Dear design team,

We supply automation to pharmaceutical and materials laboratories. Their chemists still weigh powders by hand and carry the samples to an X-ray diffractometer. We want a closed, ventilated workstation in which a robot doses powders by weight and passes samples to a benchtop diffractometer on a cart beside it. We expect to sell 40 a year. Each may cost us €60,000 to build, without the diffractometer.

At least 12 powders, 30 mL of each, must be ready without contaminating one another. They go into 20 mL vials (27.5 x 57 mm, mouth 16.5 mm) and into sample rings 51.5 mm across and 8.5 mm high. The robot carries 5 kg at its wrist, tooling included, over 450 x 450 mm with 250 mm of lift, at 400 mm/s across and 200 mm/s vertically. The work surface carries 600 N.

The diffractometer and its loader put 1,600 N on the cart. Their front is turned 25 degrees toward an operator at the workstation, and 300 mm of floor between the two stays free for cleaning. The loader takes a ring by its groove, with the ring's underside 246 mm above the surface the instrument stands on. A machined block lies 109 mm below that and 101 mm to the side; it has an M6 thread, and an 8 mm dowel hole 15 mm from the thread.

The whole line gets 3.0 x 1.8 m of floor and 2.4 m of height, and may weigh 600 kg. The workstation runs on 230 V and draws up to 700 W; the diffractometer has its own supply. Exhaust is a 125 mm duct. Spilt solvent must not reach anything live. Opening the enclosure must stop the robot, and guards must meet ISO 13857.

We have a general machine and sheet metal shop and an assembly hall. Suppliers nearby cast, mould, extrude, print, weld, coat and make electronics.

Regards,
Laboratory Automation

The designer's answer:

**What the loads amount to**

The robot hangs 5 kg at its wrist. I plan for 3 m/s², which reaches 400 mm/s in 0.13 s. Dosing asks little accuracy: a 10.2 mm nozzle in a 16.5 mm mouth has 3.1 mm all round. Changing tools and containers asks more, but 0.5 mm chamfers lead them together, so the €60,000 need not go into precision drives.

**Who moves what**

| Choice | Taken | Set aside, and why |
|---|---|---|
| Robot | Overhead gantry | A jointed arm mounted 100 mm behind the field must reach √(225² + 550²) = 594 mm, which puts 5 × 9.81 × 0.594 = 29 N m on one column. The gantry is held at both ends. |
| Sample transfer | Belt shuttle on a beam | A second robot would need its own enclosure in the gap. The shuttle has one axis and can be covered. |
| Weighing | Cell in the dosing tool, reading loss of weight | A balance on the deck would mean carrying every vial and ring to it. |
| X and Y drives | Toothed belts | Ball screws cost more and give accuracy that 0.5 mm chamfers don't need. |
| Z drive | Ball screw with brake | If a lifting belt broke, a brake on its motor couldn't hold the tool. Here the brake sits on the screw itself. |

The shuttle's nest has a round pocket, so the 25 degree angle doesn't affect the handover. The beam simply crosses the right wall at a slant.

**Fourteen powders within a short X travel**

Each powder has its own container and auger, so nothing is cleaned between doses. The auger's groove is 3 wide and 1.5 deep at a pitch of 4 mm: π/4 × (7² − 4²) × 3 = 78 mm³ a turn.

The outlet stands 122 mm off the wrist's axis. The last container is at x = 260, while the axis stops at 205. I key the outer places at 15 or 30 degrees, so the turned tool reaches them: 260 − 122 sin 30° = 199. The waste bin at the row's end is reached from one corner of the field, with 3 mm of X and Y left.

**Gantry: needed and given**

From the sizes, the bridge weighs about 12 kg, the carriage 7 and the slide with its head 6.

| Axis | Needs | Has |
|---|---|---|
| X | 30 kg × 3 = 90 N | 2.0 N m / 15.9 mm = 125 N |
| Y | 18 × 3 = 54 N | 1.2 N m / 15.9 mm = 75 N |
| Z | 11 × (9.8 + 3) = 141 N | 200 N |
| Rotation | 5 kg, 100 mm off the axis: 5 × 3 × 0.1 = 1.5 N m | 4.5 N m |
| Shuttle | about 1 kg × 3 = 3 N | 20 N |

A belt moves 100 mm per motor turn, so 400 mm/s is 240 rpm. The screw's 10 mm lead gives 200 mm/s at 1,200 rpm. Its brake needs 108 N × 10 mm / 2π = 0.17 N m and has 1 N m. A cross shaft links the two X belts, so both ends of the bridge are pulled along together.

Two 25 x 40 mm beams form the bridge. The nearer one takes about 120 N: 120 × 773³ / (48 × 69,000 × 133,000) = 0.13 mm. The 25 x 60 X beams add under 0.1 mm. The Z slide passes between the bridge beams, which keeps the lift under the roof.

On the Z blocks, weight puts 11 × 9.81 × 0.07 = 7.6 N m, or 12.5 N m if the tool's centre is 100 mm off the axis, and stopping adds 5 × 3 × 0.53 = 8 N m for the tool and 6 × 3 × 0.2 = 4 N m for the slide. They stand 70 mm apart, so each takes about 350 N. The blocks are rated in kilonewtons.

**Tool coupling and dosing head**

A 20 mm spigot with 0.04 mm of play locates the tool. A 300 N permanent magnet holds it without current. With its centre 100 mm off the axis, a 5 kg tool tips about the collar's edge with 49 × 0.142 = 7 N m, and a stop adds 5 × 3 × 0.155 = 2.3 N m; the magnet resists with 300 × 0.042 = 12.6 N m. That is only 1.35 times the 9.3 N m, too little for 5 kg that could drop on a hand reaching in. The Z brake is worse: its 1 N m puts 628 N on the screw against 108 N of weight, while the magnet lets such a tool go at 12.6 / (5 × 0.142) − 9.8 = 8 m/s². A door opened as the slide comes down can shake it off, so the latch must carry that stop too. Before release, the tool socket must get a mechanical latch that holds the collar even without the magnet. It may open only while the tool hangs in its parking fork, and that fork lies right under the collar, where the latch must grip: how the two pass each other has to be worked out. The spigot is stainless 420 because the magnet must attract it.

Arm, column, motor and a full container put about 0.6 kg on the 1.2 kg cell. Two cone-pointed screws stop the arm after 0.3 mm of overload travel.

**A beam between two machines that stand on castors**

The stack over the docking block is fixed at 109 mm: 3 gap, 60 beam, 28 guide, 10 carriage and 8 nest floor. Jack screws in the dock bracket move the beam 3 mm up or down. The deck brackets give 1.5 mm each way.

Tunnel and cover form a fixed guard 1,130 mm long over the trough, where ISO 13857 asks for 850.

**Keeping liquid off the electrics**

Most electrics stand under the deck, which saves floor. The shuttle's motor stands uncovered on the beam, and its leads lie on the deck: it needs a hood, and they a raised duct. The deck's threads are blind, and the eight frame screws that pass through it are bedded in sealant. Under it lies a welded tray with a drain. Aprons, screwed panels and locked doors close the bay.

The 18 mm kerb is cut away where the shuttle's beam passes, with 2 mm gaps beside it, and the beam's box opens 5 mm above the deck. A spill that got out there would run to the floor, outside the bay, where solvent can catch fire. So a 22 mm dam closes the foot of the beam's inner end, and a bead of sealant runs round the beam and its brackets, and up the gaps and the edges of the brackets' legs to the kerb's height. The brackets' washers are bedded in sealant too, and the deck has no threads under the beam. The bead is laid after the dock is set, or the jack screws would tear it; whoever sets the dock again lays it anew. The kerb's ends stand 0.5 mm off the posts, and these slits are filled to its top when the deck's edge is sealed. The model draws the sealant there only up to the deck, and beside the brackets' legs only 4 mm high.

The deck is 15 mm aluminium. 600 N in its middle bends it 0.0116 × 600 × 854² / (2.13 × 10⁷) = 0.24 mm.

**Materials and processes at 40 a year**

| Family | Material | Process | What it asks |
|---|---|---|---|
| Cabinet, header and cart corners | Aluminium 6063 | Extruded, sawn, drilled | One section for 12 corners pays for one die |
| Upper doors, cart panels | Steel DC01 | Laser, folded, powder coated | Open corners, one sheet thickness |
| Lower doors, aprons, tray | Stainless 304 | Laser, folded | Open corners, except the tray's, which are welded |
| Gantry pieces | Aluminium 6061 | Milled, or sawn from flat bar | Few set-ups |
| Vial rack, ring tray, nest | Acetal | Milled | Open pockets |
| Containers, 600 a year | PP | Moulded | Draft along the axis; its inner rib and outer fin can't be turned |
| Augers | Stainless 316 | Turned, scraper welded in | Ground bar |
| Hoods, dosing shell, bin | PA12 | Sintered | No mould for 40 pieces |

Rails, motors, bearings, ball screw, weighing cell, gripper, hinges and castors are bought.

**Cables and stopping**

Three energy chains serve X, Y and Z. The tool's cable twists in the hollow spindle, which turns 180 degrees each way. Opening an upper door cuts the 24 V to brake, dosing motor and gripper at once. The 48 V follows after 0.2 s, which covers the 0.13 s ramp.

**Building and servicing**

Frame, electrical plate, tray and deck come first, then the bay's panels and the shuttle. The gantry is built on a bench and lowered onto four dowels. Header, roof and upper doors follow. The cart is rolled in last, and the dock is set with the instrument in place, because the cart's top gives slightly under it. Then the beam's seal is laid. Racks unscrew from above, and the bin lifts off its pins.

**Check against the brief**

| Target | Verdict |
|---|---|
| 12 powders of 30 mL | Met: 14 in the racks, about 40 mL each. They share no powder path; dust and drips from the open nozzles are to be tested |
| Vials and rings | Met: 8 vials, 3.1 mm round the nozzle; rings in 52 mm pockets |
| Dosing by weight | To be tested, with the gantry at rest |
| 450 x 450 x 250 mm | Met as travel: 505 x 510 x 300, or 276 of lift with the dosing tool over bare deck. Racks and tool stands take up part of this room |
| 5 kg, 400 and 200 mm/s | Missed: the coupling doesn't hold 5 kg safely until it has its latch, and the X buffers are too small for 400 mm/s. Drives and guides meet it by calculation, to be tested |
| 600 N on the deck, 1,600 N on the cart | Deck met by calculation, with 0.24 mm of bend; to be tested. Cart not shown: its 5 mm top has to be worked out under the instrument's four feet, about 400 N each |
| Loader handover | Met on size: 1,056 − 810 = 246 mm up, 25 + 50 + 26 = 101 mm to the side; alignment to be tested |
| 3.0 x 1.8 x 2.4 m | Met with the doors shut: about 2.61 x 1.53 x 2.11 m |
| 300 mm gap, 25 degrees | Met: about 390 mm |
| 600 kg | About 540 kg, estimated; to be weighed |
| 230 V, 700 W | Supplies give 630 W; 700 W at 90 % efficiency. To be measured |
| 125 mm exhaust | Collar fits; containment to be tested |
| Spills | Bay closed but for vents in the rear panel, kerb sealed round the beam and at the posts; to be tested. Not met at the shuttle's motor and leads until they are covered |
| Stop on opening, ISO 13857 | Missed for ISO 13857: the trough guard is long enough, but the shuttle can be touched in the loader's bay, where it pushes with 34 N at most. ISO 13857 isn't met there, and a cover with an opening for the loader's fork would still let fingers in right beside the nest. Release waits for a fixed cover over both the bay and the fork's track. Its shape has to be worked out with the loader's maker: only 21 mm lie between the fork and the handle of the instrument's door, and the fork's lift and the door's way must be kept free. Guarding there and stopping to be tested |
| €60,000 | Not costed; the parts list has to be priced before release. Belts, steppers, one corner section and sintered hoods serve it |

Four weak spots I don't accept: the coupling, the loader's bay, the shuttle's motor and the X buffers. The design can't go out until the first has its latch, the second its fixed cover over the bay and the fork's track, the third its hood and duct, and the last are larger. The model has none of this yet.

At full speed the bridge brings 30 × 0.4² / 2 = 2.4 J to two buffers of 1.4 J, and a motor that still pushes adds 185 × 0.0025 = 0.5 J. That is too much even if both share it.

Weak spots I accept:
- The mast is only 12 mm thick and relies on its steel rail for stiffness. Settling time is to be tested.
- The gripper can't reach the bin, so spent vials go in by hand.

design.py (build123d, millimetres) builds the pieces and their assembly, and ends with product, the parts list, where each made piece names the folder of its shop programs. Its other words: bodies: what moves as one, the first standing still; joins: how the copies of a body hold; joints: a tree, each at 0 in the pose drawn; flexible: thin and springy; stops: copies that meet at the end of a range; couples: gears, screws, belts and cables; springs: their two ends; cables: drawn only; order: each copy with the way it comes from, and how far; show: about six seconds of the product at work; carries: the load of its use; yearly: how many are made in a year; spec: the ratings, loads, sizes and flows of such a product; drives: what moves each axis; tools: tool points with their payload. Part 1 of 7:

FILE: design.py
"""Chemical synthesis workstation: a cabinet with an overhead dosing robot, and a shuttle to a powder diffractometer on a cart."""
import contextlib
import functools
import math

from build123d import *


# Cabinet. A depth is measured inward from the outer face of the posts.
CABINET, HEIGHT = 940, 2060
POST, POST_SKIN, POST_WALL, POST_ROUND = 70, 4.5, 9, 8
HALF, INNER = CABINET / 2, CABINET / 2 - POST
POST_Z, HEADER_Z, ROOF_T = 110, 1908, 2
HEADER_H, HEADER_T, HEADER_DEEP, HEADER_LIP = HEIGHT - ROOF_T - HEADER_Z, 2, 60, 25
HEADER_SCREWS, ROOF_SCREW_X, ROOF_SCREW_DEPTH = (-45, 45), 300, 14
EXHAUST_D, EXHAUST_AT, EXHAUST_PCD = 125, (0, 150), 150  # for DN 125 duct
DECK_Z, DECK_T, DECK_HALF, DECK_GRID = 950, 15, 441, 100
DECK_THREAD, DECK_GRIP, DECK_DOWEL = 9.5, 8, 10  # depth of the deck's blind threads, of the screws in them, and of the bin's dowels
TRAY_T, TRAY_HALF, TRAY_DEEP, FLOOR_T = 1.5, INNER - 2, 35, 2.5
DRAIN_AT, COCK_Z, HOSE_D, HOSE_BORE, HOSE_BEND, TAIL_L = (0, 200), 690, 14, 10, 50, 22
FRAME_H, FRAME_DEEP, FRAME_T, FRAME_DEPTH = 60, 33, 3, 27
APRON_Z, APRON_T, APRON_FOOT, APRON_SCREWS, SEAL_H = (740.5, 968), 1.5, 24, (-330, -110, 110, 330), 6
BOLT_DEPTH, FRAME_BOLTS = 43, (-12, 12)  # every frame screw stands at this depth
FRAME_Z = (POST_Z + FRAME_H / 2, DECK_Z - DECK_T - TRAY_T - FRAME_H / 2, HEADER_Z - FRAME_H / 2)
FRAME_TOP_X, FRAME_UNDER_X, CASTOR_BOLT = 250, 150, POST + 30
CABLE_HOLE, LEAD_HOLE, CABLE_DEPTH, CABLE_Z = 25, 11, 38, (700, 650, 990)  # two ways into a post from the bay, and one out onto the deck
CASTOR_PLATE, CASTOR_PLATE_T, WHEEL_D, WHEEL_W, TRAIL = 112, 12, 75, 36, 22
WALL_MIDDLE = POST - POST_WALL / 2
POST_END_SCREWS = [(WALL_MIDDLE, 14), (14, WALL_MIDDLE), (WALL_MIDDLE, WALL_MIDDLE)]  # hold a castor plate to its post
STEM_L, STEM_OUT, STEM_NUT_H = 30, 9, 6  # the cabinet is levelled on the stems of its castors
CART_WHEEL_D, CART_WHEEL_W, CART_TRAIL, CART_LIFT, FOOT_X, THUMBWHEEL_Z = 63, 28, 26, 3, -34, (-34, -22)

# Doors
DOOR_W, DOOR_DEEP, DOOR_T, DOOR_DEPTH = 794, 21, 1.5, 1
LOWER_Z, UPPER_Z = (128, 739), (744, 1905)
WINDOW_X, WINDOW_Z = (-315, 362), (975, 1778)
TAB_X, TOP_TAB_Z, GRIP_TAB_Z = 305, 1697, (1160, 1326)
PANE_T, PANE_LAP = 6, 12
DISC_X, DISC_D, DISC_T, UPPER_HINGES = -352, 40, 5, (855, 1511, 1622)
LOWER_HINGES, PIVOT_X, PIVOT_DEPTH, DOOR_SWING, DOOR_LIFT = (230, 640), -389, 9, 109, 26
FITTING_DEPTHS, HINGE_SCREW_Z = (36, 54), -8.5  # the two screws of a hinge or keeper
BUTTON_X, BUTTON_D, BUTTON_Z = 349, 22, (879, 1734)
CATCH_SHIFT, WALL_SCREW_X = 22, 378
CATCH_Z = (BUTTON_Z[0] - CATCH_SHIFT, BUTTON_Z[1] + CATCH_SHIFT)
GRIP_X, GRIP_W, GRIP_H, GRIP_RIM, GRIP_LIP, UPPER_GRIP_Z, LOWER_GRIP_Z = 338, 30, 104, 3, 7, 1238, 430
UPPER_GRIP_ROUND, LOWER_GRIP_ROUND = 14, 2
LOCK_X, LOCK_Z, LOCK_D, CAM_T = 341, 312, 19, 2
CAM_HALF, CAM_PLAY, CAM_RAMP, CAM_RAMP_ANGLE = 9, 0.5, 1.5, 20
ANGLE, ANGLE_T, ANGLE_L = 40, 5, 30
INTERLOCK_Z, INTERLOCK_PITCH, INTERLOCK_DEPTH, INTERLOCK_LEAD_Z = 1255, 100, 48, 1355
PANEL_SCREW_DEPTH, PANEL_SCREW_Z = 14, (190, 680)
INLET_AT, NETWORK_AT = (-250, 300), (-170, 300)
PANEL_EARTH, FLOOR_EARTH = (350, 330), (-350, -360)  # the two studs of each lower panel's earth strap
STOP_X, STOP_Z, STOP_SCREWS, STOP_LEAD_Z = 437, 1601, (-46, 46), 1470

# Guides and belt drives
RAIL_W, RAIL_H, RAIL_PITCH, RAIL_SEAT = 15, 15, 60, 9.7  # profile rail 15
BLOCK_L, BLOCK_W, BLOCK_GAP, GUIDE_H, BLOCK_PITCH, BLOCK_THREAD = 61.4, 34, 4.3, 28, 26, 5
LONG_RAIL, BLOCK_SPACING = 740, 140
STOP_L, STOP_W, STOP_H, STOP_AXIS, BUFFER_Y, SENSOR_Y, STOP_BOLTS = 22, 25, 27, 21.5, -7, 8.5, (-5, 5)
BELT_PITCH, BELT_W, PULLEY_TEETH, BELT_Z = 5, 15, 20, 20  # HTD 5M; the belt's middle stands BELT_Z off its base
BELT_BACK, BELT_LAND, BELT_TOOTH = 1.17, 0.57, 2
PITCH_R = BELT_PITCH * PULLEY_TEETH / (2 * math.pi)
LAND_R = PITCH_R - BELT_LAND
JAW_L, JAW_W, JAW_T, JAW_SCREW, JAW_TEETH = 61, 34, 6, 13, 12
MOUNT_W, MOUNT_H, MOUNT_WEB, MOUNT_SLOT, SMALL_MOUNT = 60, 46, 5, 38, (62, 56)
BEARING_PLATE_T, MOTOR_SLOTS, MOTOR_SLOT_L, LONG_SHAFT, SHAFT_FLAT = 9, [(44, -7.5), (44, 7.5)], 11, 45, (6, 18)
NEMA23, NEMA23_PITCH, NEMA23_PILOT = 56.4, 47.14, 38.1
NEMA17, NEMA17_PITCH, NEMA17_PILOT = 42.3, 31, 22
SMALL_MOUNT_SCREWS = [(x, y) for x in (-26, 26) for y in (-23.5, 23.5)]
IDLER_PLATE_T, IDLER_SLOTS, IDLER_TAIL, TENSIONER_X, TENSIONER_PITCH = 8, (26, 46), 58, 71, 20
SEAT_PLAY, SHAFT_PLAY = 0.02, 0.02
MOTOR_JOURNAL_L = 9
DOWEL_D, DOWEL_L = 8, 20

# X axis: the bridge hangs under two beams. Places on the gantry are measured from the tool's axis
TOOL_X, TOOL_Y = -40, -200
X_RANGE, Y_RANGE, Z_RANGE = (-260, 245), (-55, 455), (-200, 100)
X_BEAM_L, X_BEAM_W, X_BEAM_H, X_BEAM_Z, SHIM_T = 890, 25, 60, 1858, 1
X_FACE, X_RAIL_Y, X_RAIL_X = INNER - SHIM_T - X_BEAM_W, INNER - SHIM_T - X_BEAM_W / 2, -12
LEDGE_Z = X_BEAM_Z - DOWEL_D / 2
X_SHAFT_Z, X_MOTOR_X, X_BELT_C, CROSS_SHAFT_D = X_BEAM_Z + X_BEAM_H / 2, -388, 790, 10
X_SHAFT_X, X_BELT_Y = X_MOTOR_X + X_BELT_C, X_FACE - BELT_Z
BRIDGE_MID = 35
X_BLOCKS = (BRIDGE_MID - BLOCK_SPACING / 2, BRIDGE_MID + BLOCK_SPACING / 2)
END_T, END_Y, END_SCREWS, END_DOWELS = 12, 328, (340, 364), (352, 382)
END_SLOT_L, END_SLOT_W = 10, DOWEL_D + SEAT_PLAY  # the outer dowel of each beam stands in a slot
END_Z = X_BEAM_Z - GUIDE_H - END_T
CLAMP_H = X_SHAFT_Z - LAND_R - END_Z - END_T

# Y axis: the carriage hangs under the two beams of the bridge
Y_BEAMS, Y_BEAM_L, Y_BEAM_W, Y_BEAM_H = (-90, 205), 790, 25, 40
Y_BEAM_Z = END_Z - Y_BEAM_H
Y_BELT_X, Y_BELT_C = 155, 820
CARRIAGE_X, CARRIAGE_HALF, CARRIAGE_T = (-112, 228), 105, 12
CARRIAGE_Z = Y_BEAM_Z - GUIDE_H - CARRIAGE_T
TROUGH_X, TROUGH_SCREW_Y, GUARD_T = 165, 352, 1
CHAIN_POST_X, CHAIN_POST_SCREWS, CHAIN_T = 95, [(x, 352) for x in (85, 105)], 2
HOOD_X, HOOD_HALF, HOOD_H = (-64, 165), 88, 78
HOOD_SCREWS = [(x, side * y) for x, y in ((-45, 78), (135, 66)) for side in (-1, 1)]
HOOD_FRONT_SCREWS = [(-27, -HOOD_HALF, 47), (-6, -HOOD_HALF, 24)]

# Z axis: the slide passes through the carriage beside a fixed mast
HEAD_Z, SLIDE_H, SLIDE_X, SLIDE_HALF, SLEEVE_X, SLEEVE_T = 1462, 418, (40, 50), 60, -53, 1
SLEEVE_SCREWS, OPENING_HALF = (18, 209, 400), 66
MAST_X, MAST_Y, MAST_Z = (SLIDE_X[1] + GUIDE_H, SLIDE_X[1] + GUIDE_H + 12), (-61, -8), (1530, 1990)
MAST_MID, MAST_BOLTS, GUARD_X, GUARD_SCREWS = -34.5, (-52, -17), (54, 112), (1560, 1640)
Z_RAIL, Z_BLOCKS = 450, (1776, 1846)
BRACKET_H, BRACKET_BOLTS, BRACKET_FEET = 66, (10, 30), (102, 128)
SCREW_AT, SCREW_D, SCREW_LEAD, NUT_Z, NUT_D, NUT_PCD = (80, 22), 12, 10, 1775, 24, 32
NUT_BLOCK_H, NUT_BLOCK_BOLTS = 30, [(y, z) for y in (8, 36) for z in (7, 23)]
FOOT_H, SUPPORT_X, LUG_X, TOP_Z, TOP_H, Z_BELT_C, Z_BELT_SET = 20, 52, 102, 1920, 22, 45, 0.6
Z_SWITCH, SWITCH_GAP = (-13, 1953), 0.5
Z_MOTOR_AT, Z_BELT_Z = (SCREW_AT[0] + Z_BELT_C, SCREW_AT[1]), 1962
BRAKE_D, BRAKE_H, BRAKE_PCD, BRAKE_Z, BRAKE_KEY_W, BRAKE_KEY_L = 56, 29, 48, 1978, 2, 8
RING_T, BRAKE_PLATE_T, JUNCTION_PITCH, STANDOFF, CLINCH_STANDOFF = 2, 4, 40, 8, 10
MAST_BOARD_Z, SLIDE_BOARD_AT, POST_BOARD_Z = 1860, (10, 1845), 130

# Energy chains, one for each of X, Y and Z. A run is the height of a strand's middle; a feed is the middle of the fixed end
CHAINS = {"X": (50, 55), "Y": (38, 60), "Z": (25, 52.5)}  # inside width and bend radius
CHAIN_H, CHAIN_INSIDE, CHAIN_CHEEK, CHAIN_PITCH, CHAIN_END_L, CHAIN_FLOOR, CHAIN_SCREWS = 12.5, 9.4, 3.5, 20, 30, 2, [(-7, 0), (7, 0)]
CHAIN_W, CHAIN_R = {axis: size[0] + 2 * CHAIN_CHEEK for axis, size in CHAINS.items()}, {axis: size[1] for axis, size in CHAINS.items()}
MOTOR_LEAD_D, SIGNAL_D, LANE_PITCH, TROUGH_H, TROUGH_PLAY = 5.5, 7, 7, 12, 1
X_CHAIN_Y, X_FEED, X_TROUGH_SCREWS, Y_FEED, Y_CHAIN_END = 378.5, 215, (-255, 255), 245, -5
X_RUN = [X_BEAM_Z + X_BEAM_H + GUARD_T + CHAIN_H / 2 + k * CHAIN_R["X"] for k in (0, 2)]
Y_RUN = [END_Z + END_T + GUARD_T + CHAIN_H / 2 + k * CHAIN_R["Y"] for k in (0, 2)]
CHAIN_POST_H, CHAIN_ARM_Z, CHAIN_ARM_H, CHAIN_ARM_SCREW_Z = X_RUN[1] - CHAIN_H / 2 - END_Z - END_T, Y_RUN[1] + CHAIN_H / 2, 24, 1976
Z_CHAIN_X, Z_FEED, Z_CHAIN_END, Z_CHAIN_FACE = 18.5, 1972, 1860, CHAIN_R["Z"] - CHAIN_H / 2
LOOP_ARM_SCREWS, LOOP_FOOT_SCREWS = [(MAST_X[0] + 6, y) for y in (-35, -25)], [(55, Z_CHAIN_END + k) for k in (-11, 11)]

# Rotary head, heights above the slide's lower end
HOUSING_H, HOUSING_BOLTS = 36, [(y, z) for y in (-35, 35) for z in (9, 27)]
SPINDLE_D, SPINDLE_BORE, SPINDLE_TOP, BEARING_Z, SEAL_D = 25, 14, 60, (9, 29), 30
CONTACT_D, CONTACT_RIM_D, CONTACT_FACE, CONTACT_STEP, CONTACT_TOP = 18, 24, 3, 4.5, 8
MODULE, GEAR_TEETH, PINION_TEETH, BACKLASH, GEAR_Z, GEAR_W = 1, 60, 20, 0.05, 42, 8
MESH, MESH_ANGLE = MODULE * (GEAR_TEETH + PINION_TEETH) / 2, 225
PINION_AT = (MESH * math.cos(math.radians(MESH_ANGLE)), MESH * math.sin(math.radians(MESH_ANGLE)))
KEY_W, KEY_L, KEY_Z, KEY_SINK = 5, 12, 42.5, 3
KEYWAY_TOP, PINION_BORE, PINION_FACE = SPINDLE_D / 2 - KEY_SINK + KEY_W + 0.3, 8.02, (GEAR_Z - 0.5, GEAR_Z + GEAR_W + 0.5)
RETAINER_PCD, GEARHEAD_PCD, INDEX_AT, TRACK_W, TRACK_DEEP = 46, 28, (22, -7.5), 6, 2.5
DRIVE_PLATE_Z, DRIVE_PLATE_T, DRIVE_POSTS = 66, 6, [(-44, 20), (20, -50), (28, 25)]
SOCKET_D, SOCKET_Z, FLANGE_D, FLANGE_Z, SOCKET_PCD = 100, -26, 84, (-7, -1), 73
MAGNET_D, MAGNET_H, MAGNET_PCD, SPIGOT_D, SPIGOT_L, LEAD_R = 60, 10, 44, 20, 28, 13
TOOL_Z = HEAD_Z + SOCKET_Z

# Tools, heights from the tool face
COLLAR_T, NECK_D, NECK_Z, NECK_PCD, NECK_SINK, FORK_PINS = 5, 40, -20, 30, 4.5, [(-30, 21), (30, 21)]
DOSER_X, DOSER_Z, DOSER_HALF, DOSER_ROUND, DOSER_WALL, FACE_T = (-122, 75), (-220, -16), 43, 16, 4, 2
FACE_SCREWS = [(x, z) for x in (DOSER_X[0] + 9, DOSER_X[1] - 9) for z in (DOSER_Z[0] + 9, DOSER_Z[1] - 9)]
DISPLAY_AT, DISPLAY_W, DISPLAY_H, KEYPAD_W, TARE_AT = (-66, -69), 86, 68, 66, (38, -130)
CHASSIS_X, CHASSIS_T, CELL_X, CELL_Z, SHELL_SCREWS = (-100, 45), 15, (-100, 40), (-125, -45), [(-58, -16), (-58, 16)]
CELL_SCREWS, ARM_Z, ARM_W, ARM_H = [(-87, -12), (-87, 12)], (-116, -100), 25, 30
CELL_GUARD_T, CELL_GUARD_W, CELL_GUARD_SCREWS, CELL_GUARD_ROOM = 12, 44, (-7, 7), 1.5
CELL_DOWEL_D, CELL_DOWEL_L, CELL_DOWELS, ARM_DOWELS, GUARD_DOWELS = 3, 10, [(-95, -16), (-79, 16)], (-8, 8), (-17, 17)
DIAMOND_D, DIAMOND_LAND, DIAMOND_ANGLE = 2.97, 0.8, 60  # the diamond pin's head: across its lands, their width, and the angle between its flanks
CELL_STOP_L, CELL_STOP_TIP, CELL_STOP_SEAT, CELL_STOP_PILOT, CELL_GAP = 20, 1.25, 6, 2.5, 0.3
DOSER_BOARD_AT, DOSER_BOARD, CONTROL_BOARD, BOARD_EDGE, BOARD_T, BOARD_ROUND = (-25, -170), (120, 64), (160, 100), 5, 1.6, 2
SPINE_X, SPINE_Z, COLUMN_HALF, OUTLET_X, SHELF_Z, SHELF_T = (80, 96), -200, 22, 122, -78, 4
TIP_Z, DOSE_MOTOR_PCD, MOTOR_HOOD_H, FORK_SCREW_Y = -310, 17, 64, 18
TUBE_D, TUBE_WALL, TUBE_H, SHOULDER_Z, NOZZLE_D, NOZZLE_H = 28, 1.5, 152, 48, 7.4, 22
BEAD_D, BEAD_Z, BEAD_GROOVE_D, PLUG_D, PLUG_W, PLUG_Z = 24.1, (150, TUBE_H), 23.9, 24.7, 23, 145  # the cap's oval plug snaps behind a bead
CAP_D, CAP_NECK_D, CAP_FLATS, CAP_NECK_Z, CAP_RIM, CAP_TOP, CAP_TOP_D, CAP_BORE = 29, 22, 20, (155, 163), 2, 171, 12, 7.3
CLIP_T, CLIP_SEAT, CLIP_SEAT_D, CLIP_RELIEF, CLIP_PLAY, CLIP_EAR = 6, 1.5, CAP_D + 0.2, 14, 0.3, 7
LEAF_T, LEAF_BEND, LEAF_SLOT, LEAF_ROOT, LEAF_TIP, LEAF_FREE = 0.3, 1.2, 14, 4, 5, 4  # the cap's spring is bent LEAF_FREE degrees further than it sits
RIB_W, RIB_R, RIB_TOP, RIB_SLOT = 1.2, 11.4, 149.5, 1.7
FIN_W, FIN_R, FIN_H, KEYHOLE_D, KEYHOLE_R = 2.4, 12.6, 8, 5, 10.9
FEED_D, FEED_TOP, BLADE_T, BLADE_H, BLADE_POINT = 7, 179, 3, 7, 1.6
AUGER_CORE, AUGER_PITCH, AUGER_GROOVE, AUGER_L, AUGER_NECK = 4, 4, 3, 40, 48
SCRAPER_D, SCRAPER_Z, SCRAPER_R, SCRAPER_L, SCRAPER_LEAN, SCRAPER_BEND = 1.2, 54, 8.9, 23.5, 11, 2
FEED_PIN_D, FEED_PIN_L, FEED_PIN_Z = 2, 20, (50.5, PLUG_Z - 1.5)
DOG_D, DOG_Z, DOG_SCREW_Z, DOG_BORE, DOG_DEEP, DOG_FLAT, DOG_GAP = 16, (-92, -84.5), -88, 4.02, 9, 6.5, 0.8
STEM_D, STEM_END, DOG_PIN_D, DOG_PIN_Z, DOG_TRAVEL = 8, -119.5, 3, -114.5, 6.5
CLAW_Z, CLAW_D, CLAW_FOOT, CLAW_SLOT, CLAW_BODY = (TIP_Z + FEED_TOP - 3.5, -104), 26, 10, (3.4, 6.5), 13
CLAW_BORE, CLAW_DEEP = STEM_D + 0.1, CLAW_Z[1] - STEM_END + DOG_TRAVEL + 0.3
SPRING_WIRE, SPRING_D, SPRING_COILS, SPRING_FREE, SPRING_L = 0.6, 10, 4, 14, DOG_Z[0] - CLAW_Z[1]
ADAPTER_T, GRIPPER_PITCH, GRIPPER_Z, JAW_Z, FINGER_Z, FINGER_X, FINGER_SCREWS = 12, 96, -112, -122, -200, 27, (40, 50)

# On the deck
RACK_X = (-180, 128)
PICK_ANGLES = (-15, 0, 0, 0, 0, 15, 30)  # a rack's outer places are keyed at a slant, so that the turned tool reaches them within its X travel
RACK_Y, RACK_L, RACK_W, RACK_H, RACK_PITCH, RACK_PLACES = -350, 306, 40, 50, 44, 7
RACK_POSTS, RACK_POST_D, RACK_POST_H, POCKET_D, POCKET_DEEP = (-66, 110), 20, 116, 27, 26
NOZZLE_GUIDE_D, NOZZLE_GUIDE_H, RACK_SCREW_AT = 14.3, 6, (148.5, 17)
BIN_W, BIN_H, BIN_GAP = 54, 177, 2
BIN_AT = (RACK_X[1] + RACK_L / 2 + BIN_GAP + BIN_W / 2, -317)
PRIME_TURN, PRIME_Z, PRIME_RESERVE = -30, -20, 3  # the doser over the bin: its angle, its Z, and the travel that X and Y have left
BIN_FLOOR, BIN_PINS = 14, [(0, -12), (0, 12)]
VIALS_AT, VIAL_POSTS, VIAL_PITCH, VIAL_RACK_H = (-220, -30), (-50, 50), (30.5, 52), 20
VIAL_D, VIAL_H, VIAL_NECK, VIAL_MOUTH = 27.5, 57, 22, 16.5  # the nozzle dips into the mouth with 3 to spare all round
RINGS_AT, RING_POSTS, RING_PITCH, RING_D, RING_H, RING_TRAY_H = (-130, 110), (-125, 125), 55, 51.5, 8.5, 12
RING_GROOVE, RING_GROOVE_D, RING_BEVEL, RING_EDGE, WELL_D, WELL_DEEP = (5, 7), 49.1, 0.7, 0.3, 25, 1
RING_TRAY_Y, PRESS_Y, PRESS_PITCH, PRESS_D, PRESS_FOOT, PRESS_GRIP_D, PRESS_H = (-70, 33), -49, 45, 32, 5, 20, 22
STAND_X, STAND_Y, STAND_BOLTS, PARK_Y, PARK_Z, FORK_T, PIN_PROUD = (-225, 175), 300, (-25, 25), 225, 1250, 7, 2.5
STAND_FOOT_T, STAND_FOOT_BOLTS = 8, (-47, 47)
STAND_H = PARK_Z - COLLAR_T - FORK_T - DECK_Z - STAND_FOOT_T

# Electrical plate: width, height, depth and place of each unit
PLATE_Y, PLATE_W, PLATE_T, PLATE_DEEP, PLATE_FEET = 130, 880, 2.5, 40, (-300, 0, 300)
PLATE_Z = (POST_Z + FRAME_H + FLOOR_T, FRAME_Z[1] - FRAME_H / 2)
UNITS = {"Axis drive": ((34, 118, 76), [(x, 700) for x in range(-330, -100, 55)]), "Network switch": ((30, 120, 80), [(300, 700)]),
         "Safety relay": ((23, 100, 115), [(200, 470)]), "Contactor": ((45, 80, 85), [(-60, 470), (0, 470)]), "Breaker": ((36, 85, 70), [(-230, 470)]),
         "Mains filter": ((60, 100, 45), [(-330, 470)]), "Motor supply": ((215, 115, 50), [(-150, 280)]), "Logic supply": ((159, 97, 30), [(130, 280)])}
UNIT_EAR, CONTROL_AT, PLATE_PORTS, PORT_D, EARTH_AT = 7, (80, 700), [(-380, 820), (-380, 320), (380, 820), (380, 760)], 40, (-330, 240)

# Instrument line: u runs along the shuttle from the cart's front left corner, v to the back
LINE_AT, LINE_ANGLE = (880, -545), -25
CART_W, CART_DEEP, CART_H, CART_TOP_T, CART_PANEL_T, CART_FLANGE, CAP_H = 1000, 800, 810, 5, 1.5, 55, 12
CART_BOLTS, CART_TOP_BOLT = (190, 726), 150
BEAM_U, BEAM_V, BEAM_W, BEAM_H, BEAM_WALL, BOX_WALL = (-1120, 520), 55, 100, 96, 5, 8
BEAM_FLOOR, BEAM_FLOOR_T, BEAM_GROOVES, GROOVE_W = 60, 8, (52, 78), 10
SHUTTLE_U, SHUTTLE_TRAVEL, SHUTTLE_RAIL_V, SHUTTLE_BELT_V = 415, 1240, 25, -16.5
SHUTTLE_RAIL, SHUTTLE_RAIL_U, SHUTTLE_MOTOR_U, SHUTTLE_BELT_C, SHUTTLE_CLAMP_U = 1330, -205, -1088, 1590, -63
SHUTTLE_PLATE_T, BEAM_BRACKETS, BRACKET_HOLE, BRACKET_HOLE_D = 10, (-930, -620), 23, 9
DOCK_U, DOCK_L, DOCK_W, DOCK_H, DOCK_FOOT, DOCK_WEB, DOCK_GAP = 470, 80, 38, 36, 10, 8, 3
DOCK_BOLTS, DOCK_ROW, DOCK_JACKS, DOCK_DOWEL = (-20, 20), 26, (-30, 30), 15
NEST_U, NEST_H, NEST_SCREWS, GUTTER_U, RING_SEAT = (-70, 70), 12, (-63, 63), (27.5, 56), 4
RING_TOP = BEAM_FLOOR + GUIDE_H + SHUTTLE_PLATE_T + NEST_H - RING_SEAT + RING_H
TUNNEL_U, TUNNEL_Z, TUNNEL_T, TUNNEL_SPACER, TUNNEL_SCREWS, TUNNEL_SCREW_Z = -770, (58, 118.5), 1.5, 5, (-745, -560), 66
COVER_END, COVER_SKIRT, COVER_SCREWS, COVER_SCREW_Z = 360, 84, (-380, -30, 320), 90
BEAM_DAM_T, BEAM_DAM_H, BEAM_SEAL_W, BEAM_SEAL_H = 2, 22, 3, 4  # keep a spill on the deck from running out under, beside or through the beam
TONGUE_T, TONGUE_BEVEL, TONGUE_GAP, FORK_FLARE = 1.2, 0.4, RING_GROOVE_D + 0.6, 2.5  # of the loader's fork
PORT_Y, PORT_Z, COLLAR_RIM = (-362, -218), (946, 1075), 18
XRD_U, XRD_V, XRD_Z, XRD_SPLIT, XRD_LID_Z, XRD_WALL = (10, 990), (130, 800), (855, 1555), 366, 1502, 3
XRD_WINDOW_U, XRD_WINDOW_Z, GONIO_U, GONIO_Z, GONIO_V = (426, 782), (1123, 1502), 616, 1282, 300
LOADER_U, LOADER_V, LOADER_Z, LOADER_BAY = (XRD_SPLIT, XRD_U[1]), (-55, XRD_V[0]), (850, 1035), 525
TUBE_ANGLE, DETECTOR_ANGLE, ARM_SWING = 10, 40, 75
HATCH_W, HATCH_Z = 60, (1057, 1087)

RIGHT, LEFT, BACK, FRONT, UP, DOWN = (Vector(v) for v in ((1, 0, 0), (-1, 0, 0), (0, 1, 0), (0, -1, 0), (0, 0, 1), (0, 0, -1)))
STANDING = (Align.CENTER, Align.CENTER, Align.MIN)
CUT = Mode.SUBTRACT
THREADS = {2: (0.4, 2.4, 4.4), 3: (0.5, 3.4, 6.5), 4: (0.7, 4.5, 8), 5: (0.8, 5.5, 10), 6: (1, 6.6, 11), 12: (1.75, 13.5, 20)}  # pitch, clearance hole, counterbore
CLINCH = {3: (4.2, 6.3, 1.5), 4: (5.4, 7.9, 2), 6: (8.7, 11, 4)}  # hole in the sheet, and the nut's body across and high
LEAD_IN, STUD_D, WIDE_WASHER_D, WIDE_WASHER_T, RACK_WASHER_T = 0.5, 5, 17, 3, 1
LINE = Pos(*LINE_AT) * Rot(0, 0, LINE_ANGLE)
BEAM = LINE * Pos(0, BEAM_V, DECK_Z)


# Features that many pieces share. Each works on the part that is being built.

def at(origin=(0, 0, 0), z=UP, x=None):
    """A place whose z axis points along z."""
    return Location(Plane(origin, x_dir=x or (BACK if abs(z.X) > 0.9 else RIGHT), z_dir=z))


def span(size, middle=0):
    return middle - size / 2, middle + size / 2


def mean(pair):
    return (pair[0] + pair[1]) / 2


def size_of(pair):
    return pair[1] - pair[0]


def row(count, pitch, middle=0):
    return [middle + (k - (count - 1) / 2) * pitch for k in range(count)]


def square(pitch, x=0, y=0):
    return [(u, v) for u in span(pitch, x) for v in span(pitch, y)]


def circle(pcd, count, start=0, x=0, y=0):
    turns = [math.radians(start + 360 * k / count) for k in range(count)]
    return [(x + pcd / 2 * math.cos(t), y + pcd / 2 * math.sin(t)) for t in turns]


def level(points, z):
    return [(x, y, z) for x, y in points]


def block(x, y, z, mode=Mode.ADD):
    with Locations((mean(x), mean(y), mean(z))):
        Box(abs(size_of(x)), abs(size_of(y)), abs(size_of(z)), mode=mode)


def rods(points, way, d, length, mode=Mode.ADD):
    with Locations(*[at(p, way) for p in points]):
        Cylinder(d / 2, length, align=STANDING, mode=mode)


def disc(d, z, mode=Mode.ADD, x=0, y=0):
    rods([(x, y, z[0])], UP, d, size_of(z), mode)


def drill(points, way, d, depth):
    rods(points, way, d, depth, CUT)


def clear(points, way, m, depth, sunk=0):
    """Clearance holes for screws of size m, counterbored by sunk."""
    drill(points, way, THREADS[m][1], depth)
    if sunk:
        drill(points, way, THREADS[m][2], sunk)


def mouth(points, way, d, width):
    """A 45 degree cone at the mouth of each hole of diameter d."""
    with Locations(*[at(p, way) for p in points]):
        Cone(d / 2 + width, d / 2, width, align=STANDING, mode=CUT)


def countersink(points, way, m, depth):
    """Holes for ISO 10642 screws."""
    clear(points, way, m, depth)
    mouth(points, way, THREADS[m][1], (2.24 * m - THREADS[m][1]) / 2)


def tap_blind(points, way, m, depth):
    """The thread, and the core hole three pitches deeper."""
    drill(points, way, m, depth)
    drill(points, way, m - THREADS[m][0], depth + 3 * THREADS[m][0])


def clinch_holes(points, way, m, depth):
    """For self-clinching nuts and standoffs: sheet is too thin for a thread of its own."""
    drill(points, way, CLINCH[m][0], depth)


def seat(points, way, d, depth):
    """A bore with a lead-in."""
    drill(points, way, d, depth)
    mouth(points, way, d, LEAD_IN)


def slab(corners, z, radius=0, plane=Plane.XY, mode=Mode.ADD):
    """An outline with rounded corners, from z[0] to z[1] along the plane's normal. A corner may give its own radius."""
    with BuildSketch(plane.offset(z[0])) as outline:
        Polygon(*[c[:2] for c in corners], align=None)
        for x, y, r in [(*c, radius)[:3] for c in corners]:
            if r:
                fillet(outline.vertices().sort_by_distance((x, y, 0))[0], r)
    extrude(outline.sketch, amount=size_of(z), dir=plane.z_dir, mode=mode)


def rectangle(x, y):
    return [(x[0], y[0]), (x[1], y[0]), (x[1], y[1]), (x[0], y[1])]


def slots(points, length, width, z, angle=0):
    with BuildSketch(Plane.XY.offset(z[0])) as outline:
        with Locations(*points):
            SlotOverall(length, width, rotation=angle)
    extrude(outline.sketch, amount=size_of(z), mode=CUT)


def turned(*steps, mode=Mode.ADD):
    """A body of revolution about z through (diameter, z) or (diameter, z, chamfer)."""
    with BuildSketch(Plane.XZ) as outline:
        Polygon(*[(s[0] / 2, s[1]) for s in steps], align=None)
        for d, z, c in [s for s in steps if len(s) == 3]:
            chamfer(outline.vertices().sort_by_distance((d / 2, z, 0))[0], c)
    revolve(outline.sketch, Axis.Z, mode=mode)


def ring(outside, bore, z, edge=0):
    turned(*[(d, h, edge) if edge else (d, h) for d, h in ((bore, z[0]), (outside, z[0]), (outside, z[1]), (bore, z[1]))])


def flange(start, along, length, out, up, height, t):
    """A right-angle fold with an inside radius of t. It begins at start on the outer face and stands height above that face."""
    with BuildSketch(Plane(start, x_dir=out, z_dir=out.cross(up))) as section:
        with Locations((0, 2 * t)):
            Circle(2 * t)
            Circle(t, mode=CUT)
        Rectangle(2 * t, 2 * t, align=Align.MIN, mode=Mode.INTERSECT)
        with Locations((t, 2 * t)):
            Rectangle(t, height - 2 * t, align=Align.MIN)
    extrude(section.sketch, amount=length, dir=along)


def pan(x, y, t, left=0, right=0, front=0, back=0):
    """A sheet on z = 0 with outside sizes x and y, whose edges are folded up to the heights given."""
    x = (x[0] + 2 * t * bool(left), x[1] - 2 * t * bool(right))
    y = (y[0] + 2 * t * bool(front), y[1] - 2 * t * bool(back))
    block(x, y, (0, t))
    for height, start, along, out in ((left, (x[0], y[0]), BACK, LEFT), (right, (x[1], y[0]), BACK, RIGHT), (front, (x[0], y[0]), RIGHT, FRONT), (back, (x[0], y[1]), RIGHT, BACK)):
        if height:
            flange(start, along, size_of(y if along == BACK else x), out, UP, height, t)


def notched(x, y, notch):
    """The outline of a plate that lies between four corner posts."""
    (a, b), (c, d), n = x, y, notch
    return [(a + n, c), (b - n, c), (b - n, c + n), (b, c + n), (b, d - n), (b - n, d - n), (b - n, d), (a + n, d), (a + n, d - n), (a, d - n), (a, c + n), (a + n, c + n)]


def round_sides(x, y):
    """The points (-x, y) and (x, y) on each of the cabinet's four sides."""
    return [p for s in (-1, 1) for u in (-x, x) for p in ((u, s * y), (s * y, u))]


def rail_holes(length, middle=0):
    return row(int((length - 12) // RAIL_PITCH) + 1, RAIL_PITCH, middle)


def stop_places(length, middle=0):
    return span(length + STOP_L + 2, middle)


def stop_holes(length, middle=0):
    return [x + k for x in stop_places(length, middle) for k in STOP_BOLTS]


def board_holes(size, x=0, y=0):
    return [(u, v) for u in span(size[0] - 2 * BOARD_EDGE, x) for v in span(size[1] - 2 * BOARD_EDGE, y)]


def gear_teeth(teeth, z):
    """Involute teeth of 20 degrees; the first points along x."""
    pitch = MODULE * teeth / 2
    base, root, tip = pitch * math.cos(math.radians(20)), pitch - 1.25 * MODULE, pitch + MODULE
    involute = lambda r: math.sqrt(max(r * r / base ** 2 - 1, 0)) - math.acos(min(base / r, 1))
    half = lambda r: (math.pi * MODULE / 2 - BACKLASH) / (2 * pitch) + involute(pitch) - involute(r)
    polar = lambda r, a: (r * math.cos(a), r * math.sin(a))
    radii, step = [root + (tip - root) * k / 5 for k in range(6)], 2 * math.pi / teeth
    with BuildSketch(Plane.XY.offset(z[0])) as outline:
        with BuildLine():
            for a in [k * step for k in range(teeth)]:
                Spline(*[polar(r, a - half(r)) for r in radii])
                RadiusArc(polar(tip, a - half(tip)), polar(tip, a + half(tip)), -tip)
                Spline(*[polar(r, a + half(r)) for r in radii[::-1]])
                RadiusArc(polar(root, a + half(root)), polar(root, a + step - half(root)), -root)
        make_face()
    extrude(outline.sketch, amount=size_of(z), dir=UP)


# Cabinet frame. A folded panel lies with its outer face on z = 0, x along the side, y upward.

POST_OUTLINE = [(0, 0, POST_ROUND), (POST, 0), (POST, POST), (0, POST)]
POST_CAVITY = rectangle((POST_SKIN, POST - POST_WALL), (POST_SKIN, POST - POST_WALL))


def post_profile(length):
    """The extrusion of all corners: its outer edge on the z axis, thick inner walls for threads."""
    slab(POST_OUTLINE, (0, length), 2)
    slab(POST_CAVITY, (0, length), 4, mode=CUT)


def post_holes(places, d, faces="hinge catch", foot=POST_Z):
    """Holes at (depth, height) through the inner wall that carries the hinges, the catches or both."""
    if "hinge" in faces:
        drill([(POST, depth, z - foot) for depth, z in places], LEFT, d, POST_WALL + 1)
    if "catch" in faces:
        drill([(depth, POST, z - foot) for depth, z in places], FRONT, d, POST_WALL + 1)


def post_foot():
    tap_blind(level(POST_END_SCREWS, 0), UP, 5, 15)


def cabinet_post():
    post_profile(HEADER_Z - POST_Z)
    post_foot()
    post_holes([(BOLT_DEPTH, z + k) for z in FRAME_Z for k in FRAME_BOLTS], 6)
    post_holes([(PANEL_SCREW_DEPTH, z) for z in PANEL_SCREW_Z], 5)
    post_holes([(depth, z + HINGE_SCREW_Z) for depth in FITTING_DEPTHS for z in LOWER_HINGES + UPPER_HINGES], 5, "hinge")
    post_holes([(depth, z) for depth in FITTING_DEPTHS for z in (LOCK_Z, *CATCH_Z)], 5, "catch")
    post_holes([(INTERLOCK_DEPTH, z) for z in span(INTERLOCK_PITCH, INTERLOCK_Z)], 5, "catch")
    post_holes([(CABLE_DEPTH, z) for z in CABLE_Z], CABLE_HOLE, "catch")
    post_holes([(INTERLOCK_DEPTH, INTERLOCK_LEAD_Z)], LEAD_HOLE, "catch")
    post_holes([(BOLT_DEPTH, LEDGE_Z)], DOWEL_D)  # the gantry is set down on dowels


def make_post():
    with BuildPart() as part:
        cabinet_post()
    return part.part


def make_stop_post():
    """The right front post, which carries the emergency stop."""
    with BuildPart() as part:
        cabinet_post()
        drill([(0, HALF - STOP_X, STOP_Z + k - POST_Z) for k in STOP_SCREWS], RIGHT, 4, POST_SKIN + 1)
        drill([(0, HALF - STOP_X, STOP_LEAD_Z - POST_Z)], RIGHT, 12, POST_SKIN + 1)
    return part.part


def make_header_corner():
    with BuildPart() as part:
        post_profile(HEADER_H)
        post_holes([(BOLT_DEPTH, HEADER_H / 2 + k) for k in HEADER_SCREWS], 6, foot=0)
        post_holes([(CABLE_DEPTH, HEADER_H / 2)], CABLE_HOLE, foot=0)
    return part.part


FRAME_HOLE = BOLT_DEPTH - FRAME_DEPTH


def make_frame_rail():
    hole = FRAME_HOLE
    with BuildPart() as part:
        pan((-INNER, INNER), span(FRAME_H), FRAME_T, *[FRAME_DEEP] * 4)
        clear([(-INNER, y, hole) for y in FRAME_BOLTS], RIGHT, 6, 2 * INNER)
        clear([(x, -FRAME_H / 2, hole) for x in span(CABINET - 2 * CASTOR_BOLT)], BACK, 6, FRAME_T)
        drill([(x, FRAME_H / 2, hole) for x in span(CABINET - 2 * CASTOR_BOLT)], FRONT, 11, FRAME_T)  # the driver's way to the castor screws
        clinch_holes([(x, FRAME_H / 2, hole) for x in span(2 * FRAME_TOP_X)], FRONT, 6, FRAME_T)
        clinch_holes([(x, -FRAME_H / 2, hole) for x in span(2 * FRAME_UNDER_X)], BACK, 6, FRAME_T)
        clinch_holes([(x, 0) for x in APRON_SCREWS], UP, 4, FRAME_T)
    return part.part


def make_header_panel():
    with BuildPart() as part:
        pan((-INNER, INNER), span(HEADER_H), HEADER_T, HEADER_DEEP, HEADER_DEEP, HEADER_DEEP, HEADER_LIP)
        for side in (-1, 1):  # the gantry's beams reach up into the header
            block((side * (FRAME_TOP_X + 40), side * INNER), (-HEADER_H / 2, 14 - HEADER_H / 2), (HEADER_LIP - 3, HEADER_DEEP), CUT)
        clear([(-INNER, y, BOLT_DEPTH) for y in HEADER_SCREWS], RIGHT, 6, 2 * INNER)
        drill([(-INNER, 0, CABLE_DEPTH)], RIGHT, CABLE_HOLE + 1.2, 2 * INNER)  # the bush's barb passes it and catches in the corner
        clear([(x, -HEADER_H / 2, BOLT_DEPTH) for x in span(2 * FRAME_TOP_X)], BACK, 6, HEADER_T)
        clinch_holes([(x, HEADER_H / 2, ROOF_SCREW_DEPTH) for x in span(2 * ROOF_SCREW_X)], FRONT, 4, HEADER_T)
    return part.part


ROOF_SCREWS = round_sides(ROOF_SCREW_X, HALF - ROOF_SCREW_DEPTH)
EXHAUST_SCREWS = circle(EXHAUST_PCD, 4, 45, *EXHAUST_AT)
FRAME_SCREWS = round_sides(FRAME_TOP_X, HALF - BOLT_DEPTH)
BETWEEN_POSTS = notched(span(2 * DECK_HALF), span(2 * DECK_HALF), DECK_HALF - INNER + 2)
CASTOR_BOLTS = [(BOLT_DEPTH, CASTOR_BOLT), (CASTOR_BOLT, BOLT_DEPTH)]


def make_roof():
    with BuildPart() as part:
        slab(rectangle(span(CABINET - 2), span(CABINET - 2)), (0, ROOF_T), POST_ROUND)
        clear(ROOF_SCREWS, UP, 4, ROOF_T)
        drill([EXHAUST_AT], UP, EXHAUST_D - 5, ROOF_T)
        clinch_holes(EXHAUST_SCREWS, UP, 4, ROOF_T)
    return part.part


def make_castor_plate():
    """Three screws in the post's end take the castor's moment; two more tie it to the rails or panels."""
    inset, edge, far = 3, BOLT_DEPTH + 14, CASTOR_PLATE
    with BuildPart() as part:
        slab([(inset, inset), (POST, inset), (far, BOLT_DEPTH - 14), (far, edge), (edge, far), (BOLT_DEPTH - 14, far), (inset, POST)], (0, CASTOR_PLATE_T), 6)
        drill([(POST / 2, POST / 2)], UP, 12, CASTOR_PLATE_T)
        drill(CASTOR_BOLTS, UP, 6, CASTOR_PLATE_T)
        clear(POST_END_SCREWS, UP, 5, CASTOR_PLATE_T)
    return part.part


def make_floor():
    with BuildPart() as part:
        slab(BETWEEN_POSTS, (0, FLOOR_T), 3)
        clear(FRAME_SCREWS, UP, 6, FLOOR_T)
        clinch_holes([(x, FRAME_UNDER_X) for x in PLATE_FEET], UP, 6, FLOOR_T)
        drill([Vector(FLOOR_EARTH).rotate(Axis.Z, 90 * k) for k in range(4)], UP, STUD_D, FLOOR_T)
    return part.part


def unit_screws(name):
    (_, height, _), places = UNITS[name]
    return [(x, z + k) for x, z in places for k in span(height + 2 * UNIT_EAR)]


def make_electrical_plate():
    hole, high = FRAME_UNDER_X - PLATE_Y, size_of(PLATE_Z)
    flat = lambda points: [(-x, z - PLATE_Z[0]) for x, z in points]
    with BuildPart() as part:
        pan(span(PLATE_W), (0, high), PLATE_T, *[PLATE_DEEP] * 4)
        clear([(x, 0, hole) for x in PLATE_FEET], BACK, 6, PLATE_T)
        clear([(x, high, hole) for x in span(CABINET - 2 * BOLT_DEPTH)], FRONT, 6, PLATE_T)
        clinch_holes(flat([p for name in UNITS for p in unit_screws(name)]), UP, 4, PLATE_T)
        clinch_holes(flat([(CONTROL_AT[0] + x, CONTROL_AT[1] + y) for x, y in CONTROL_HOLES]), UP, 3, PLATE_T)
        drill(flat([EARTH_AT]), UP, STUD_D, PLATE_T)
        drill(flat(PLATE_PORTS), UP, PORT_D, PLATE_T)
    return part.part


def make_spill_tray():
    """A second, dry floor over the electrical bay, under the closed deck. Its drain lies as near the middle as the electrical plate lets it, and shows a leak at the cock"""
    t, half = TRAY_T, TRAY_HALF
    with BuildPart() as part:
        pan(span(2 * half), span(2 * half), t, *[TRAY_DEEP - 2 * t] * 4)
        for out in (RIGHT, BACK, LEFT, FRONT):
            along = UP.cross(out)
            flange(out * (half - t) - along * (half - 2 * t) + UP * (TRAY_DEEP - 2 * t), along, 2 * half - 4 * t, UP, out, DECK_HALF - half + t, t)
        clear(level(FRAME_SCREWS, TRAY_DEEP), DOWN, 6, t)
        drill([DRAIN_AT], UP, HOSE_BORE - 2, t)
    return part.part


RACK_FEET = [(x + k, RACK_Y) for x in RACK_X for k in RACK_POSTS] + [(VIALS_AT[0] + k, VIALS_AT[1]) for k in VIAL_POSTS] + [(RINGS_AT[0] + k, RINGS_AT[1]) for k in RING_POSTS]
STAND_FEET = [(x + k, STAND_Y) for x in STAND_X for k in STAND_FOOT_BOLTS]
BRACKET_FEET_ON_DECK = [tuple((BEAM * Pos(u, BEAM_W / 2 + BRACKET_HOLE)).position)[:2] for u in BEAM_BRACKETS]
BIN_FEET = [(BIN_AT[0] + x, BIN_AT[1] + y) for x, y in BIN_PINS]


def clear_of_beam(x, y):
    """A thread under the shuttle's beam or its seal would lead a spill past the seal."""
    p = (BEAM.inverse() * Pos(x, y)).position
    return p.X < BEAM_U[0] - 10 or abs(p.Y) > BEAM_W / 2 + 10

def make_deck():
    """All its threads are blind, so that a spill stays on top, within the kerb, and is wiped up."""
    feet = RACK_FEET + STAND_FEET + BRACKET_FEET_ON_DECK
    grid = [(x, y) for x in row(8, DECK_GRID) for y in row(8, DECK_GRID)[1:] if clear_of_beam(x, y) and all(math.dist((x, y), p) > 16 for p in feet + BIN_FEET)]
    with BuildPart() as part:
        slab(BETWEEN_POSTS, (0, DECK_T), 6)
        tap_blind(level(grid + feet, DECK_T), DOWN, 6, DECK_THREAD)
        drill(level(BIN_FEET, DECK_T), DOWN, DOWEL_D, DECK_DOWEL + 1)
        countersink(level(FRAME_SCREWS, DECK_T), DOWN, 6, DECK_T)
    return part.part


def port_y(v, x=HALF):
    """Where the line that runs v behind the shuttle beam's middle crosses the plane at x."""
    slant = math.radians(LINE_ANGLE)
    return BEAM.position.Y + (x - BEAM.position.X) * math.tan(slant) + v / math.cos(slant)


def apron():
    """Its inner face lies on z = 0, with y upward. The lowest hinge arm and keeper of the upper door fill its two notches."""
    edge, t, hinge = INNER - 0.5, APRON_T, UPPER_HINGES[0]
    pan((-edge, edge), APRON_Z, t, front=APRON_FOOT)
    block((-edge, PIVOT_X + 7), span(17, hinge + HINGE_SCREW_Z), (0, t), CUT)
    block(span(8, PIVOT_X), (hinge, hinge + 13), (0, t), CUT)
    block((INNER - ANGLE - 1, edge), span(ANGLE_L + 2, CATCH_Z[0]), (0, t), CUT)
    clear([(x, FRAME_Z[1]) for x in APRON_SCREWS], UP, 4, t)


def make_apron():
    """Shuts the electrical bay behind an upper door. Its top is the deck's kerb; its foot keeps the lower door on its pins and sheds drips outside"""
    with BuildPart() as part:
        apron()
    return part.part


def make_port_apron():
    """The shuttle's beam passes through its kerb"""
    x = HALF - FRAME_DEPTH
    with BuildPart() as part:
        apron()
        block((port_y(-BEAM_W / 2, x) - 2, port_y(BEAM_W / 2, x) + 2), (DECK_Z - 0.5, APRON_Z[1]), (0, APRON_T), CUT)
    return part.part


# Doors and panels. Seen from inside, as it lies on its face: x is the side's x reversed, y the height above the floor.

def inside(points):
    return [(-p[0], *p[1:]) for p in points]


def window(grow=0, ported=False):
    (left, right), (sill, top), g = WINDOW_X, WINDOW_Z, grow
    corner = [(left - g, PORT_Z[1] + 45 - g), (PORT_Y[1] + 45 - g, PORT_Z[1] + 45 - g), (PORT_Y[1] + 45 - g, sill - g)] if ported else [(left - g, sill - g)]
    return inside(corner + [(right + g, sill - g), (right + g, GRIP_TAB_Z[0] + g), (TAB_X + g, GRIP_TAB_Z[0] + g), (TAB_X + g, GRIP_TAB_Z[1] - g), (right + g, GRIP_TAB_Z[1] - g),
                            (right + g, TOP_TAB_Z + g), (TAB_X + g, TOP_TAB_Z + g), (TAB_X + g, top + g), (left - g, top + g)])


def door_leaf(heights, hinges, lift=0):
    pan(span(DOOR_W), heights, DOOR_T, *[DOOR_DEEP] * 4)
    for z in hinges:  # the hinge's arm swings through the edge
        block((DOOR_W / 2 - 3 * DOOR_T, DOOR_W / 2), (z - 18 - lift, z + 1), (0, DOOR_DEEP), CUT)


def grip_opening(z, radius):
    slab(rectangle(span(GRIP_W + 0.4, -GRIP_X), span(GRIP_H + 0.4, z)), (0, DOOR_T), radius + 0.2, mode=CUT)


def upper_leaf(ported):
    door_leaf(UPPER_Z, UPPER_HINGES)
    slab(window(0, ported), (0, DOOR_T), 8, mode=CUT)
    clear(inside([(DISC_X, z) for z in UPPER_HINGES] + [(BUTTON_X, z) for z in BUTTON_Z]), UP, 6, DOOR_T)


def make_upper_door():
    with BuildPart() as part:
        upper_leaf(False)
        grip_opening(UPPER_GRIP_Z, UPPER_GRIP_ROUND)
    return part.part


COLLAR_SCREWS = [(y, z) for y in (PORT_Y[0] - COLLAR_RIM / 2, PORT_Y[1] + COLLAR_RIM / 2) for z in (PORT_Z[0] - COLLAR_RIM / 2, PORT_Z[1] + COLLAR_RIM / 2)]


def make_port_panel():
    """The right wall: a door leaf without a grip, screwed to the rear post, with the shuttle's port"""
    with BuildPart() as part:
        upper_leaf(True)
        slab(inside(rectangle(PORT_Y, PORT_Z)), (0, DOOR_T), 2, mode=CUT)
        clinch_holes(inside(COLLAR_SCREWS), UP, 3, DOOR_T)
        clear([(-WALL_SCREW_X, z) for z in CATCH_Z], UP, 6, DOOR_T)
    return part.part


def make_pane():
    with BuildPart() as part:
        slab(window(PANE_LAP), (0, PANE_T), 8)
    return part.part


def make_port_pane():
    with BuildPart() as part:
        slab(window(PANE_LAP, True), (0, PANE_T), 8)
    return part.part


def make_lower_door():
    with BuildPart() as part:
        door_leaf(LOWER_Z, LOWER_HINGES, DOOR_LIFT)
        grip_opening(LOWER_GRIP_Z, LOWER_GRIP_ROUND)
        with BuildSketch():  # flats keep the lock from turning
            with Locations((-LOCK_X, LOCK_Z)):
                Circle(LOCK_D / 2 + 0.15)
                Rectangle(16.3, 2 * LOCK_D, mode=Mode.INTERSECT)
        extrude(amount=DOOR_T, mode=CUT)
    return part.part


def fixed_panel():
    pan((-INNER, INNER), LOWER_Z, DOOR_T, *[DOOR_DEEP] * 4)
    clear([(-INNER, z, PANEL_SCREW_DEPTH - DOOR_DEPTH) for z in PANEL_SCREW_Z], RIGHT, 5, 2 * INNER)


def make_side_panel():
    with BuildPart() as part:
        fixed_panel()
    return part.part


INLET_SCREWS = [(x, INLET_AT[1]) for x in span(40, INLET_AT[0])]


def make_service_panel():
    """The rear of the electrical bay: mains inlet, network socket, drain cock and vents"""
    with BuildPart() as part:
        fixed_panel()
        slab(rectangle(span(28, INLET_AT[0]), span(48, INLET_AT[1])), (0, DOOR_T), 1, mode=CUT)
        clear(INLET_SCREWS, UP, 3, DOOR_T)
        drill([NETWORK_AT, (DRAIN_AT[0], COCK_Z)], UP, 16.3, DOOR_T)
        slots([(x, z + k) for x in (90, 230) for z in (250, 620) for k in row(5, 14)], 110, 4.5, (0, DOOR_T))
    return part.part


def point_fixing(d):
    turned((0, 0), (d, 0), (d, DISC_T, 1), (0, DISC_T))
    countersink([(0, 0, DISC_T)], DOWN, 6, DISC_T)


def make_hinge_disc():
    with BuildPart() as part:
        point_fixing(DISC_D)
    return part.part


def make_catch_button():
    with BuildPart() as part:
        point_fixing(BUTTON_D)
    return part.part


def angle_section():
    slab([(0, 0), (ANGLE, 0), (ANGLE, ANGLE_T), (ANGLE_T, ANGLE_T), (ANGLE_T, ANGLE), (0, ANGLE)], span(ANGLE_L))


def keeper():
    angle_section()
    countersink([(depth - DOOR_DEPTH - DOOR_DEEP, ANGLE_T, 0) for depth in FITTING_DEPTHS], FRONT, 5, ANGLE_T)  # the bridge's end stops pass over these screws


def make_keeper():
    """The door shuts on it; a magnet holds on its face or the lock's cam behind it"""
    with BuildPart() as part:
        keeper()
    return part.part


def make_wall_keeper():
    """The right wall is screwed to it"""
    with BuildPart() as part:
        keeper()
        drill([(0, INNER - WALL_SCREW_X, 0)], RIGHT, 6, ANGLE_T)
    return part.part


CATCH_T, CATCH_SCREWS = DOOR_DEEP - DOOR_T, [(0, y) for y in span(2 * CATCH_SHIFT)]
CATCH_OUTLINE = rectangle((-42, 12), span(2 * CATCH_SHIFT + 14))


def make_wall_block():
    """Stands in the right wall where a door has its catch, and fills the room between skin and keeper round the wall's screw"""
    with BuildPart() as part:
        slab(CATCH_OUTLINE, (0, CATCH_T), 3)
        drill(CATCH_SCREWS, UP, 6, CATCH_T)
        clear([(BUTTON_X - WALL_SCREW_X, 0)], UP, 6, CATCH_T)
    return part.part


def make_lock_cam():
    """The ramp on its leading edge draws the door home"""
    h, run = CAM_HALF, CAM_RAMP / math.tan(math.radians(CAM_RAMP_ANGLE))
    with BuildPart() as part:
        slab([(-h, -h), (35, -h, 6), (35, h, 6), (-h, h)], (0, CAM_T), 4)
        block(span(8.2), span(8.2), (0, CAM_T), CUT)
        slab([(run - h, CAM_T), (-h, CAM_T), (-h, CAM_T - CAM_RAMP)], (-h, 35), plane=Plane.YZ, mode=CUT)
    return part.part


# On the deck

def make_rack_post():
    with BuildPart() as part:
        turned((0, 0), (RACK_POST_D, 0, LEAD_IN), (RACK_POST_D, RACK_POST_H, LEAD_IN), (0, RACK_POST_H))
        tap_blind([(0, 0, 0)], UP, 6, 16)
        tap_blind([(0, 0, RACK_POST_H)], DOWN, 6, 16)
    return part.part


RACK_POCKETS = [Pos(x, 0) * Rot(0, 0, angle - 90) for x, angle in zip(row(RACK_PLACES, RACK_PITCH), PICK_ANGLES)]  # each with its x axis along the tool's way in
KEYHOLES, KEYHOLE_DEEP = [(place * Pos(-KEYHOLE_R, 0, RACK_H)).position for place in RACK_POCKETS], POCKET_DEEP + FIN_H + 1


def make_container_rack():
    """A container stands on its shoulder; the pocket's mouth and the narrow hole round its nozzle keep it upright, and a notch in the pocket's floor takes its fin."""
    pockets = [place.position + UP * RACK_H for place in RACK_POCKETS]
    with BuildPart() as part:
        slab(rectangle(span(RACK_L), span(RACK_W)), (0, RACK_H), 3)
        seat(pockets, DOWN, POCKET_D, POCKET_DEEP)
        drill(pockets, DOWN, 21.5, RACK_H - NOZZLE_GUIDE_H)
        drill(pockets, DOWN, NOZZLE_GUIDE_D, RACK_H)
        drill(KEYHOLES, DOWN, KEYHOLE_D, KEYHOLE_DEEP)
        clear([(x, 0, RACK_H) for x in RACK_POSTS], DOWN, 6, RACK_H, 12)
        tap_blind([(RACK_SCREW_AT[0], -RACK_W / 2, RACK_SCREW_AT[1])], BACK, 5, 12)
    return part.part


VIAL_PLACES = [(x, y) for x in row(4, VIAL_PITCH[0]) for y in row(2, VIAL_PITCH[1])]


def make_vial_rack():
    """Microplate footprint to ANSI/SLAS 1"""
    with BuildPart() as part:
        slab(rectangle(span(127.76), span(85.48)), (0, VIAL_RACK_H), 3)
        seat(level(VIAL_PLACES, VIAL_RACK_H), DOWN, VIAL_D + 0.5, VIAL_RACK_H - 5)
        clear([(x, 0) for x in VIAL_POSTS], UP, 6, VIAL_RACK_H)
        drill([(x, 0, VIAL_RACK_H) for x in VIAL_POSTS], DOWN, WIDE_WASHER_D + 2, 12)
    return part.part


def ring_pockets(points, top):
    seat(level(points, top), DOWN, RING_D + 0.5, RING_SEAT)


PRESS_PLACES = [(x, PRESS_Y) for x in row(5, PRESS_PITCH)]
